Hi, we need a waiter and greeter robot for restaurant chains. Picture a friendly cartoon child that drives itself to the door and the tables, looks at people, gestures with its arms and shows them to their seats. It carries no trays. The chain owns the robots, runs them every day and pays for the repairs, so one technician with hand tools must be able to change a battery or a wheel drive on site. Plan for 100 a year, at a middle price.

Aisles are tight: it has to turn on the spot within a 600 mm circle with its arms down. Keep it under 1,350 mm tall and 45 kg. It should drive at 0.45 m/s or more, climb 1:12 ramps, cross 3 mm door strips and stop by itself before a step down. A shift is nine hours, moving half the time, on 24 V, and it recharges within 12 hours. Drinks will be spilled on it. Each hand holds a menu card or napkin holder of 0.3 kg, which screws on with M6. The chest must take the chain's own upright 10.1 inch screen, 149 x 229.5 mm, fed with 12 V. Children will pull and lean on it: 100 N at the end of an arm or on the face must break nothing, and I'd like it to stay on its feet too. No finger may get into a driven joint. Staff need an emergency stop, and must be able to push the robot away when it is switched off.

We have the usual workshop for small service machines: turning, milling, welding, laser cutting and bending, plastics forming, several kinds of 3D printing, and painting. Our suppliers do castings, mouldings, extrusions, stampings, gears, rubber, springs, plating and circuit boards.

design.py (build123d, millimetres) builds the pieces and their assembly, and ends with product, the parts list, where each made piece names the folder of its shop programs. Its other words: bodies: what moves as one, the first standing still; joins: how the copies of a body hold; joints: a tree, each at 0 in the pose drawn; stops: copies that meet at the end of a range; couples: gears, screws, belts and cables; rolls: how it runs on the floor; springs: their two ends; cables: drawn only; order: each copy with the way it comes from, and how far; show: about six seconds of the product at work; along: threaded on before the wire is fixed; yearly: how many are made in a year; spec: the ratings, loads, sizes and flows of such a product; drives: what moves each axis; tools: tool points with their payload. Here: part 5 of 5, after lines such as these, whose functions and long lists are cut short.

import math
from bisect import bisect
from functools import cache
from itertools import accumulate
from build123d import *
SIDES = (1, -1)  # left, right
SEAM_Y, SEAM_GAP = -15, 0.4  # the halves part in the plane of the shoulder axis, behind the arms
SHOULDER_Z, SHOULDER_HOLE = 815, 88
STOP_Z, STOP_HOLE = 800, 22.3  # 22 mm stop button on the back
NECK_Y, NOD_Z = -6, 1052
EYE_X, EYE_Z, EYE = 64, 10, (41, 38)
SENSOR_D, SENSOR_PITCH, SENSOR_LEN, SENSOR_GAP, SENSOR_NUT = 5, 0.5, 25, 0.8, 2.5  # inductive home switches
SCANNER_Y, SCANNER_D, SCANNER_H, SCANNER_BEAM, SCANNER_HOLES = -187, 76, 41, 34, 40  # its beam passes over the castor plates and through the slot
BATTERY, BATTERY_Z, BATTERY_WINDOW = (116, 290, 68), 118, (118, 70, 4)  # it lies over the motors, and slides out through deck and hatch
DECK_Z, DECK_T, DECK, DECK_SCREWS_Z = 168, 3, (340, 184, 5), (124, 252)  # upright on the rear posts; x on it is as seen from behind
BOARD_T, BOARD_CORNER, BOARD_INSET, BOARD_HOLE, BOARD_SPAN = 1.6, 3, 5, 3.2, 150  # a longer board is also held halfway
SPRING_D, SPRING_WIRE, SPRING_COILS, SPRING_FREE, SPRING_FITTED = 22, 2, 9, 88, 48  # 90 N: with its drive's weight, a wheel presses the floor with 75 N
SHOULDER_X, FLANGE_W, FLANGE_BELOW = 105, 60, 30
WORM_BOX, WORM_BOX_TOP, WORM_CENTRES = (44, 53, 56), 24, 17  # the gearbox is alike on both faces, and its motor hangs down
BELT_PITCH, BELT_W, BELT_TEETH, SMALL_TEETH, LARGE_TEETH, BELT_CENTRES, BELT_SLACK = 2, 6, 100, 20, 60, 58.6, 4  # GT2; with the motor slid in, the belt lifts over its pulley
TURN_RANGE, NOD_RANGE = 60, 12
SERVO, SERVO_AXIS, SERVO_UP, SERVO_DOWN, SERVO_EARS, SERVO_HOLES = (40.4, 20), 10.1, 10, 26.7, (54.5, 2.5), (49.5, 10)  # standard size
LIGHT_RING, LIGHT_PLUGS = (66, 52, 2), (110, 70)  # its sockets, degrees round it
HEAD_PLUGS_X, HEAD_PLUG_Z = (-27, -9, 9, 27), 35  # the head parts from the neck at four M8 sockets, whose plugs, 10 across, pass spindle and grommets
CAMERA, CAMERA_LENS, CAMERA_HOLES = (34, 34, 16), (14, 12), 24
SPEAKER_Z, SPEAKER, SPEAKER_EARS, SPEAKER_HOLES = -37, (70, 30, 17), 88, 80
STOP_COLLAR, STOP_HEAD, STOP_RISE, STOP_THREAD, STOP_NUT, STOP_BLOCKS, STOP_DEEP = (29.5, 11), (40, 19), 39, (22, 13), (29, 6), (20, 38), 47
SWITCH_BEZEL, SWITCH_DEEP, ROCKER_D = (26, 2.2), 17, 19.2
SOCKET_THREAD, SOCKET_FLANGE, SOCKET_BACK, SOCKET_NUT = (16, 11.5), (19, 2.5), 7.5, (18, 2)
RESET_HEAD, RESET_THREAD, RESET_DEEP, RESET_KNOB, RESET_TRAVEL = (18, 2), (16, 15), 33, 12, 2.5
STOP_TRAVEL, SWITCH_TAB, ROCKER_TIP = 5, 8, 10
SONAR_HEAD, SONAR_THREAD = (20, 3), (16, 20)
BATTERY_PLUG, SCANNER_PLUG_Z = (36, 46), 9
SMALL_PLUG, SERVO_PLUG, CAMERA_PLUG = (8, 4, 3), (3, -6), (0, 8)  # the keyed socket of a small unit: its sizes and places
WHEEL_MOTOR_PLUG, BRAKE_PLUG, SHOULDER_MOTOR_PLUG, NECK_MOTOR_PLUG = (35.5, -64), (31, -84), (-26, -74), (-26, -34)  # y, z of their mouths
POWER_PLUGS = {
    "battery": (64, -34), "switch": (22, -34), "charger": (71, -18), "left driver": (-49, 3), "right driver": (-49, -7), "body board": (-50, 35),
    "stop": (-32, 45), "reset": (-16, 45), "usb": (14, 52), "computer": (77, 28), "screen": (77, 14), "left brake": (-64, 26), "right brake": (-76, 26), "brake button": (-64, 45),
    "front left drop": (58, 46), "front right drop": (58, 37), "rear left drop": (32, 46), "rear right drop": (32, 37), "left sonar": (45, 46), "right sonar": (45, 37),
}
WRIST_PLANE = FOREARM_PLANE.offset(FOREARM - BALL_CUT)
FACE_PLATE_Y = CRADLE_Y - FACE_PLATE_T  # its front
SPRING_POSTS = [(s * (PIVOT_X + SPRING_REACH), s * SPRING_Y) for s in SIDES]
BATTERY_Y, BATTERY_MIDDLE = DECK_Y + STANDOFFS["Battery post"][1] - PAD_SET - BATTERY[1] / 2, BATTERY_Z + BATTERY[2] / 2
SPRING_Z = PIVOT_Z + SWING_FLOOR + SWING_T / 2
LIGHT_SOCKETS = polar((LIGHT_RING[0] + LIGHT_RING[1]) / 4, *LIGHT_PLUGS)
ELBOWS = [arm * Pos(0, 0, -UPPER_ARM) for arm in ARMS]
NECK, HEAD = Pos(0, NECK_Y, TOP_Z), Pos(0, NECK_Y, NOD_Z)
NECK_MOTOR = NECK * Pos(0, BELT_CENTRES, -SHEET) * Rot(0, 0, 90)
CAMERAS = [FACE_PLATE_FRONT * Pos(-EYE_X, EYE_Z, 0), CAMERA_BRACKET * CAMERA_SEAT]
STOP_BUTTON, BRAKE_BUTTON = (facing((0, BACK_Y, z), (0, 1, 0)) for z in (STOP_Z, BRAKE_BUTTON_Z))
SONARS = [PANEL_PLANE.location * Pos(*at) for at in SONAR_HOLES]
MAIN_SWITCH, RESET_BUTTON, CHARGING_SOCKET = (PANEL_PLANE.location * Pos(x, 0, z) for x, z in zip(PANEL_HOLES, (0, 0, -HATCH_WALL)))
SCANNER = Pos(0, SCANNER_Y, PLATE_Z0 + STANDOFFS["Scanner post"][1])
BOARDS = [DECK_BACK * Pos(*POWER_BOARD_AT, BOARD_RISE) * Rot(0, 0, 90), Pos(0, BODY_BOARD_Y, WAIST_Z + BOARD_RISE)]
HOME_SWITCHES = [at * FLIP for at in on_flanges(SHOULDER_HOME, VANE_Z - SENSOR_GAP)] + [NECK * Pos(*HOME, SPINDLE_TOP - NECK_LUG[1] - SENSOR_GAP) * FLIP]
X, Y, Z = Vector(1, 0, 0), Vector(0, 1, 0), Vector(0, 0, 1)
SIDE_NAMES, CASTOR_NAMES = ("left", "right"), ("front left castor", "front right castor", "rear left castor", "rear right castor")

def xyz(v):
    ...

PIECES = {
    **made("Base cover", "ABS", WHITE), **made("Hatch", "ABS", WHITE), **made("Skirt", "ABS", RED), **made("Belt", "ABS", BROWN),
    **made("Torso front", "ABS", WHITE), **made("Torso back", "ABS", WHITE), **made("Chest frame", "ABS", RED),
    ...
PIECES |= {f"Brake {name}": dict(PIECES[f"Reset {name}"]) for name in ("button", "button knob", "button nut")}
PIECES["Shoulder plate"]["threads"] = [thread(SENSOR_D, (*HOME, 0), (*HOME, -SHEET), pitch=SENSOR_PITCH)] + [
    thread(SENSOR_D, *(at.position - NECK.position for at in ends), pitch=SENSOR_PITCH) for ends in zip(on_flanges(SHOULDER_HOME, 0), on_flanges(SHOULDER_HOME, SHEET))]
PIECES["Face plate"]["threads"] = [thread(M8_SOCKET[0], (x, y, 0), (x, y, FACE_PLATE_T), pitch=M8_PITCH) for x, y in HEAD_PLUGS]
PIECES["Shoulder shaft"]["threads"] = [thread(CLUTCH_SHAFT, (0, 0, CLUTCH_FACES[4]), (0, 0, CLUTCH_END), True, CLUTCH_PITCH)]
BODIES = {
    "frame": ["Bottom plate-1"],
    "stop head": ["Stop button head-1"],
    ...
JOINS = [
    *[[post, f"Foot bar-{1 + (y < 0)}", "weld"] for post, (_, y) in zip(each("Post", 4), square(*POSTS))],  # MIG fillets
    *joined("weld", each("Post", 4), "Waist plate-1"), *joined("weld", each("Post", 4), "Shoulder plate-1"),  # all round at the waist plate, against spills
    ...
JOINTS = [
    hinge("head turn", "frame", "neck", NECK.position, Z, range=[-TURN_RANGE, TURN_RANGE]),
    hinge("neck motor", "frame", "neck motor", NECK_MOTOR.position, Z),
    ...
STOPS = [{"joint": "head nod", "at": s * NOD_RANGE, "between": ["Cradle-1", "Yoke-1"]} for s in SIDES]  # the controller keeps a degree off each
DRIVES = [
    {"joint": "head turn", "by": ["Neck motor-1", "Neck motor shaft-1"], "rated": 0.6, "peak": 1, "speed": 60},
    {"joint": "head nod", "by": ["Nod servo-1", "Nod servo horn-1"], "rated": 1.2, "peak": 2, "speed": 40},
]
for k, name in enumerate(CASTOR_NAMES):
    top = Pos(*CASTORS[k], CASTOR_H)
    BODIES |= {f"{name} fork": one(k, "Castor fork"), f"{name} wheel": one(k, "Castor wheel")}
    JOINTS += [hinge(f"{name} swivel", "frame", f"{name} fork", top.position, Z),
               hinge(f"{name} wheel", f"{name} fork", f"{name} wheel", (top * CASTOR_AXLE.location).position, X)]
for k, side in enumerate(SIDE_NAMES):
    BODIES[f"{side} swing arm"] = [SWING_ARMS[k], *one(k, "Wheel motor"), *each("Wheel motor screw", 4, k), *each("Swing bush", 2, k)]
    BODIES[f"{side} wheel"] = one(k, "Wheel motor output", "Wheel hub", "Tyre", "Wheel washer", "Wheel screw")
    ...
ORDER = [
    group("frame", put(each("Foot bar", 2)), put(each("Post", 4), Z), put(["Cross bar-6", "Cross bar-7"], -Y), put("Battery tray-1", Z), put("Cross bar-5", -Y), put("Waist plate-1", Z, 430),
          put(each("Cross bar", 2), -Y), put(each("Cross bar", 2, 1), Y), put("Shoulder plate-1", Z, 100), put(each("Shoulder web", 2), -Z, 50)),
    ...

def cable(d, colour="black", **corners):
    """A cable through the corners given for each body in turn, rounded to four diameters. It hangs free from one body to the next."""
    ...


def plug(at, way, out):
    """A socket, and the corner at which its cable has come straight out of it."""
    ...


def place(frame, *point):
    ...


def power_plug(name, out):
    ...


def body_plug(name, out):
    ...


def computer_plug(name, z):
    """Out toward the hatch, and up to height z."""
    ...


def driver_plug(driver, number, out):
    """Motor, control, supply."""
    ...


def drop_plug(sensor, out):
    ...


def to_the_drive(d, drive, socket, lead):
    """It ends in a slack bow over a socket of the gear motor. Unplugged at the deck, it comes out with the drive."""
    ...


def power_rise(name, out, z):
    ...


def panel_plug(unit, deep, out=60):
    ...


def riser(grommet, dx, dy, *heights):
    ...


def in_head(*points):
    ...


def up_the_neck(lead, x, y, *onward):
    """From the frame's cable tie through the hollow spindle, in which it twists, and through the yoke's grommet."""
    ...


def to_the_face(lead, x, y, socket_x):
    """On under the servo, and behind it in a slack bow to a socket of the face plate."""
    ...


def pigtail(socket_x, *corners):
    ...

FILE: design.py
def light_plug(side, number, y):
    x, z = LIGHT_SOCKETS[number]
    return [(side * EYE_X + x, at, EYE_Z + z) for at in (FACE_PLATE_Y - LIGHT_RING[2] - SMALL_PLUG[2], y)]


OVER, LOOP_Y = DECK_Z + DECK[1] / 2 + 10, FACE_PLATE_Y - 34  # cables cross the deck's top edge at this height; the head's leads turn here
CAMERA_Y, SPEAKER_Y = FACE_PLATE_Y - CAMERA_PLUG[1], FACE_PLATE_Y - SPEAKER[2] / 2
MOUTH_PLUG = plug(place(CAMERAS[1], CAMERA[0] / 2 + SMALL_PLUG[2], *CAMERA_PLUG) - HEAD.position, X, 14)[::-1]

# Rails. Battery, 24 V, 25 A: through fuse F1 (20 A) on the power board and the main switch (20 A), in twin 2.5 mm2. One standoff of the power board ties minus to the chassis.
# Charging, 3 A: from the socket through fuse F2 (5 A) and a diode that keeps its pins dead, to the battery's side of the main switch. The supervisor sees the charger's volts on D12, and keeps the drives off and the brakes in meanwhile.
# Motors, 24 V, 15 A at the peak: through fuse F3 (15 A) and relays K1 and K2 (16 A) in series; XT30 plugs and twin 1.5 mm2 to each wheel driver (6.3 A), fuse F4 (5 A) and twin 0.75 mm2 to the body board (2.4 A).
# K1 closes first, K5 charges the rail through fuse F6 (1 A, slow) and 4.7 ohm, then K2 bridges that and K5 opens. What the wheels give back goes through two diodes to the battery, so that the rail stays under 31 V.
# Stop circuit, behind fuse F5 (0.5 A), in two channels that each cut the rail alone: one contact of the stop button feeds K1's coil through K3, the other those of K2, K5 and K6 through K4. K3 and K4 hold themselves, and only the reset button pulls them in again.
# The supervisor A1 on the power board reads both channels and the volts behind each relay, starts nothing with a welded contact, opens all when one of the four drop sensors (12 V) loses the floor, reads the two sonars (5 V), and reports by USB.
# Brakes, 24 V, 0.3 A each, through K6 and fuse F7 (1 A), in a cable of their own: from the motors' rail while it drives; else from the battery, through fuse F8 (1 A) and the brake button, even with the main switch off or the stop pressed.
# 12 V, 2.5 A, from U1 on the power board, before the relays and behind fuse F9 (2 A, slow): computer, supervisor, drop sensors and a spare outlet for a chest screen. USB gives 5 V to scanner and cameras (0.5 A each); the audio output drives the speaker.
# 7.4 V, 3 A, from U1 on the body board: nod servo (2.6 A at stall), and controller behind a diode, so that USB feeds no drive when the rail is cut. 5 V, 1 A, from U2 there: eye lights and home switches.
# Wheel motors: phases and Hall sensors in one cable to their drivers, which the computer commands by RS-485, never over 0.46 m/s, and stops when their current says that the robot has met something. Without power the spring brakes fall in, and the worms hold the arms.
# Shoulder and neck steppers: an A4988 with heat sink each on the body board, in quarter steps, set to 1.5 A at the crest, for 5.5 N m at a shoulder and 1.05 N m at the neck; their home switches on its inputs D10 to D12; servo on D9, eye lights on D8.
# Running time: 38 W standing, with the brakes in and the shoulders' drivers off, and 75 W driving. Driving half the time, nine tenths of 720 Wh last 11 hours; the last tenth is kept for the brake button.
CABLES = [
    cable(7, "red", frame=[*plug((BATTERY_PLUG[0], BATTERY_Y + BATTERY[1] / 2 + 4, BATTERY_Z + BATTERY_PLUG[1]), Y, 34), *power_plug("battery", 52)[::-1]]),
    # The hatch's leads hang in loops, so that it can be laid on the floor; the others leave the battery's way free.
    cable(7, "red", frame=[*power_rise("switch", 38, 112), (80, 180, 112), (-36, 178, 112), (-36, 165, 206), *panel_plug(MAIN_SWITCH, SWITCH_DEEP + SWITCH_TAB, 38)]),
    cable(5, "red", frame=[*power_plug("charger", 52), (-40, 140, 255), (-85, 185, 250), *panel_plug(CHARGING_SOCKET, SOCKET_BACK + 4.5, 24)]),
    cable(4, "yellow", frame=[*power_plug("reset", 80), (122, 174, 249), (0, 176, 245), *panel_plug(RESET_BUTTON, RESET_DEEP, 18)]),
    cable(3, frame=[*power_plug("left sonar", 96), (110, 205, 180), (10, 200, 180), (10, 194, 150), *panel_plug(SONARS[0], SONAR_THREAD[1] + SMALL_PLUG[2], 14)]),
    cable(3, frame=[*power_plug("right sonar", 88), (100, 188, 172), (-20, 190, 172), *panel_plug(SONARS[1], SONAR_THREAD[1] + SMALL_PLUG[2], 14)]),
    cable(5, "red", frame=[*power_plug("left driver", 30), (50, 108, 96), (-198, 108, 96), *driver_plug(0, 2, 39)[::-1]]),
    cable(5, "red", frame=[*power_plug("right driver", 23), (50, 101, 96), (-182, 98, 96), *driver_plug(1, 2, 23)[::-1]]),
    cable(4, "red", frame=[*power_plug("computer", 68), (100, 178, 140), *computer_plug("supply", 92)[::-1]]),
    cable(3.5, "grey", frame=[*plug(place(BOARDS[0], *POWER_PLUGS["usb"], BOARD_T + 3), X, 16), (180, 165, 170), (110, 205, 120), (70, 212, 98), *computer_plug("power board", 86)[::-1]]),
    cable(5, "red", frame=[*power_plug("body board", 24), (116, 104, 170), (114, 104, OVER), (46, 90, OVER), (46, 84, 330), *riser(0, 3.5, 0, 400, 515), *body_plug("supply", 46)[::-1]]),
    cable(4, "yellow", frame=[*power_plug("stop", 30), (124, 112, 180), (122, 112, 264), (38, 96, 264), (38, 80, 330), *riser(0, -3, -2.5, 400, 700), (4, 58, 700), (4, 58, 590), (-34, 41, 590), (-34, 41, STOP_Z),  # a loop, to take the back off
                              *plug(place(STOP_BUTTON, 0, 0, -STOP_DEEP - SMALL_PLUG[2]), -Y, 30)[::-1]]),
    cable(4, "yellow", frame=[*power_plug("brake button", 38), (130, 119, 180), (128, 119, 260), (34, 102, 260), (36, 88, 330), *riser(0, -2.5, 3, 400, 660), (40, 95, 660), (40, 95, 570), (0, 80, 570),  # likewise
                              *plug(place(BRAKE_BUTTON, 0, 0, -RESET_DEEP), -Y, 18)[::-1]]),
    to_the_drive(6, 0, WHEEL_MOTOR_PLUG, [*driver_plug(0, 0, 26), (-184, 0, 244), (120, 0, 244), (120, 0, 195)]),
    to_the_drive(6, 1, WHEEL_MOTOR_PLUG, [*driver_plug(1, 0, 26), (-182, 10, 226), (-120, 0, 226), (-120, 0, 195)]),
    to_the_drive(3, 0, BRAKE_PLUG, [*power_plug("left brake", 44), (138, 126, OVER), (138, 24, OVER), (76, 24, 230), (76, 20, 180)]),
    to_the_drive(3, 1, BRAKE_PLUG, [*power_plug("right brake", 50), (133, 132, OVER), (130, 32, OVER), (-76, 24, 255), (-76, 20, 180)]),
    cable(3.5, "grey", frame=[*computer_plug("left driver", 90), (-84, 128, 112), (-176, 125, 218), *driver_plug(0, 1, 17)[::-1]]),
    cable(3.5, "grey", frame=[*computer_plug("right driver", 88), (-92, 126, 102), (-176, 125, 160), *driver_plug(1, 1, 17)[::-1]]),
    cable(3.5, frame=[*computer_plug("scanner", 86), (0, 84, 86), (0, 84, 55), (0, -80, 55), (60, -85, 55), (60, -120, 55),  # a loop, to lower the scanner
                      *plug(place(SCANNER, 0, SCANNER_D / 2 + 3, SCANNER_PLUG_Z), Y, 26)[::-1]]),
    cable(3, frame=[*power_rise("front left drop", 22, OVER), (160, -60, OVER), *drop_plug(0, 30)]),
    cable(3, frame=[*power_rise("front right drop", 22, OVER), (152, -24, OVER), (-125, -24, OVER), *drop_plug(1, 30)]),
    cable(3, frame=[*power_plug("rear left drop", 58), *drop_plug(2, 20)]),
    cable(3, frame=[*power_plug("rear right drop", 72), (128, 160, OVER), (-132, 160, OVER), *drop_plug(3, 20)]),
    cable(3.5, "grey", frame=[*computer_plug("body board", 90), (-76, 124, 100), (-76, 112, 250), (-52, 90, 300), *riser(1, -3.5, 0, 400, 474), body_plug("usb", 3)[1]]),
    *[cable(4, "grey", frame=[*body_plug(f"{side} shoulder", 130), (x, y - 16.5, 670), *plug((x, y, z), -Y, 16.5)[::-1]])
      for side, (x, y, z) in zip(SIDE_NAMES, [(s * (SHOULDER_X - WORM_BOX[0] / 2), SEAM_Y + WORM_CENTRES + SHOULDER_MOTOR_PLUG[0], SHOULDER_Z + SHOULDER_MOTOR_PLUG[1]) for s in SIDES])],
    cable(4, "grey", frame=[*body_plug("neck", 100), (52, NECK_Y + BELT_CENTRES, 720), *plug(place(NECK_MOTOR, 0, *NECK_MOTOR_PLUG), X, 26)[::-1]]),
    *[cable(2.5, frame=[*body_plug(f"{side} home", 40), (s * 40, -8, 700), *plug(place(switch, 0, 0, SENSOR_LEN), -X * s, 46)[::-1]]) for s, side, switch in zip(SIDES, SIDE_NAMES, HOME_SWITCHES)],
    cable(2.5, frame=[*body_plug("neck home", 120), *plug(place(HOME_SWITCHES[2], 0, 0, SENSOR_LEN), -Z, 100)[::-1]]),
    up_the_neck(body_plug("servo", 86), -2.8, -2.8, (-2.8, -2.8, -SERVO[1] / 2 - SMALL_PLUG[2])),
    to_the_face([*computer_plug("eye camera", 88), (-65, 124, 96), (-65, 114, 250), (-42, 96, 300), *riser(1, 2.5, 3, 400, 564)], -2.8, 2.8, HEAD_PLUGS_X[0]),
    to_the_face([*computer_plug("speaker", 90), (-70, 128, 102), (-71, 118, 250), (-48, 94, 300), *riser(1, -2, 4, 400, 522)], 0, 0, HEAD_PLUGS_X[1]),
    to_the_face([*computer_plug("mouth camera", 86), (-63, 116, 90), (-64, 107, 250), (-42, 88, 300), *riser(1, 2.5, -3, 400, 498)], 2.8, 2.8, HEAD_PLUGS_X[2]),
    to_the_face([*body_plug("lights", 90), (2.8, -33, 660)], 2.8, -2.8, HEAD_PLUGS_X[3]),
    pigtail(HEAD_PLUGS_X[0], (-20, LOOP_Y, EYE_Z), (-20, CAMERA_Y, EYE_Z), (CAMERA[0] / 2 + SMALL_PLUG[2] - EYE_X, CAMERA_Y, EYE_Z)),
    pigtail(HEAD_PLUGS_X[1], (0, LOOP_Y, EYE_Z), (0, SPEAKER_Y, EYE_Z), (0, SPEAKER_Y, SPEAKER_Z + SPEAKER[1] / 2 + SMALL_PLUG[2])),
    pigtail(HEAD_PLUGS_X[2], (26, -84, 14), *MOUTH_PLUG),
    pigtail(HEAD_PLUGS_X[3], *light_plug(1, 0, LOOP_Y)[::-1]),
    cable(3, head=in_head(*light_plug(1, 1, LOOP_Y - 6), *light_plug(-1, 1, LOOP_Y - 6)[::-1])),
]

ARM_TIPS = [place(elbow, *WRIST_PLANE.origin) for elbow in ELBOWS]

product = {
    "name": "Restaurant waiter robot",
    "yearly": 100,
    "pieces": PIECES,
    "bodies": BODIES,
    "joins": JOINS,
    "joints": JOINTS,
    "stops": STOPS,
    "couples": [{"follows": "neck motor", "drive": "head turn", "between": ["Motor pulley-1", "Spindle pulley-1"], "belt": "Neck belt-1"}],
    "springs": [{"copy": f"Wheel spring-{k + 1}", "from": [f"{side} swing arm", [*at, SPRING_Z]], "to": ["frame", [*at, SPRING_Z + SPRING_FITTED]]} for k, (side, at) in enumerate(zip(SIDE_NAMES, SPRING_POSTS))],
    "rolls": {"along": xyz(-Y), "wheels": [[f"{side} wheel", f"Tyre-{k + 1}"] for k, side in enumerate(SIDE_NAMES)] + [[f"{name} wheel", f"Castor wheel-{k + 1}"] for k, name in enumerate(CASTOR_NAMES)]},
    "drives": DRIVES,
    "tools": [{"on": f"Forearm-{k + 1}", "at": xyz(tip), "payload_kg": 0.3} for k, tip in enumerate(ARM_TIPS)],
    "cables": CABLES,
    "order": ORDER,
    "show": [
        {"move": {"roll": 400, "left shoulder": 15, "right shoulder": -15}, "seconds": 1.5},
        {"move": {"head turn": 40, "left shoulder": 70, "right shoulder": 15}, "seconds": 1.5},
        {"move": {"head turn": -40, "left shoulder": 30, "right shoulder": 80}, "seconds": 1.5},
        {"move": {"head turn": 0, "head nod": NOD_RANGE - 1, "right shoulder": 40}, "seconds": 1},
        {"move": {"head nod": -6}, "seconds": 0.5},
    ],
    "spec": {
        "size": [None, None, 1200], "grams": 36000, "volts": 24, "run_hours": 9,
        "loads": [{"on": "Forearm-1", "newtons": 100, "way": xyz(X), "at": xyz(ARM_TIPS[0])}, {"on": "Face-1", "newtons": 100, "way": xyz(Y)}],  # a guest's hand
    },
}
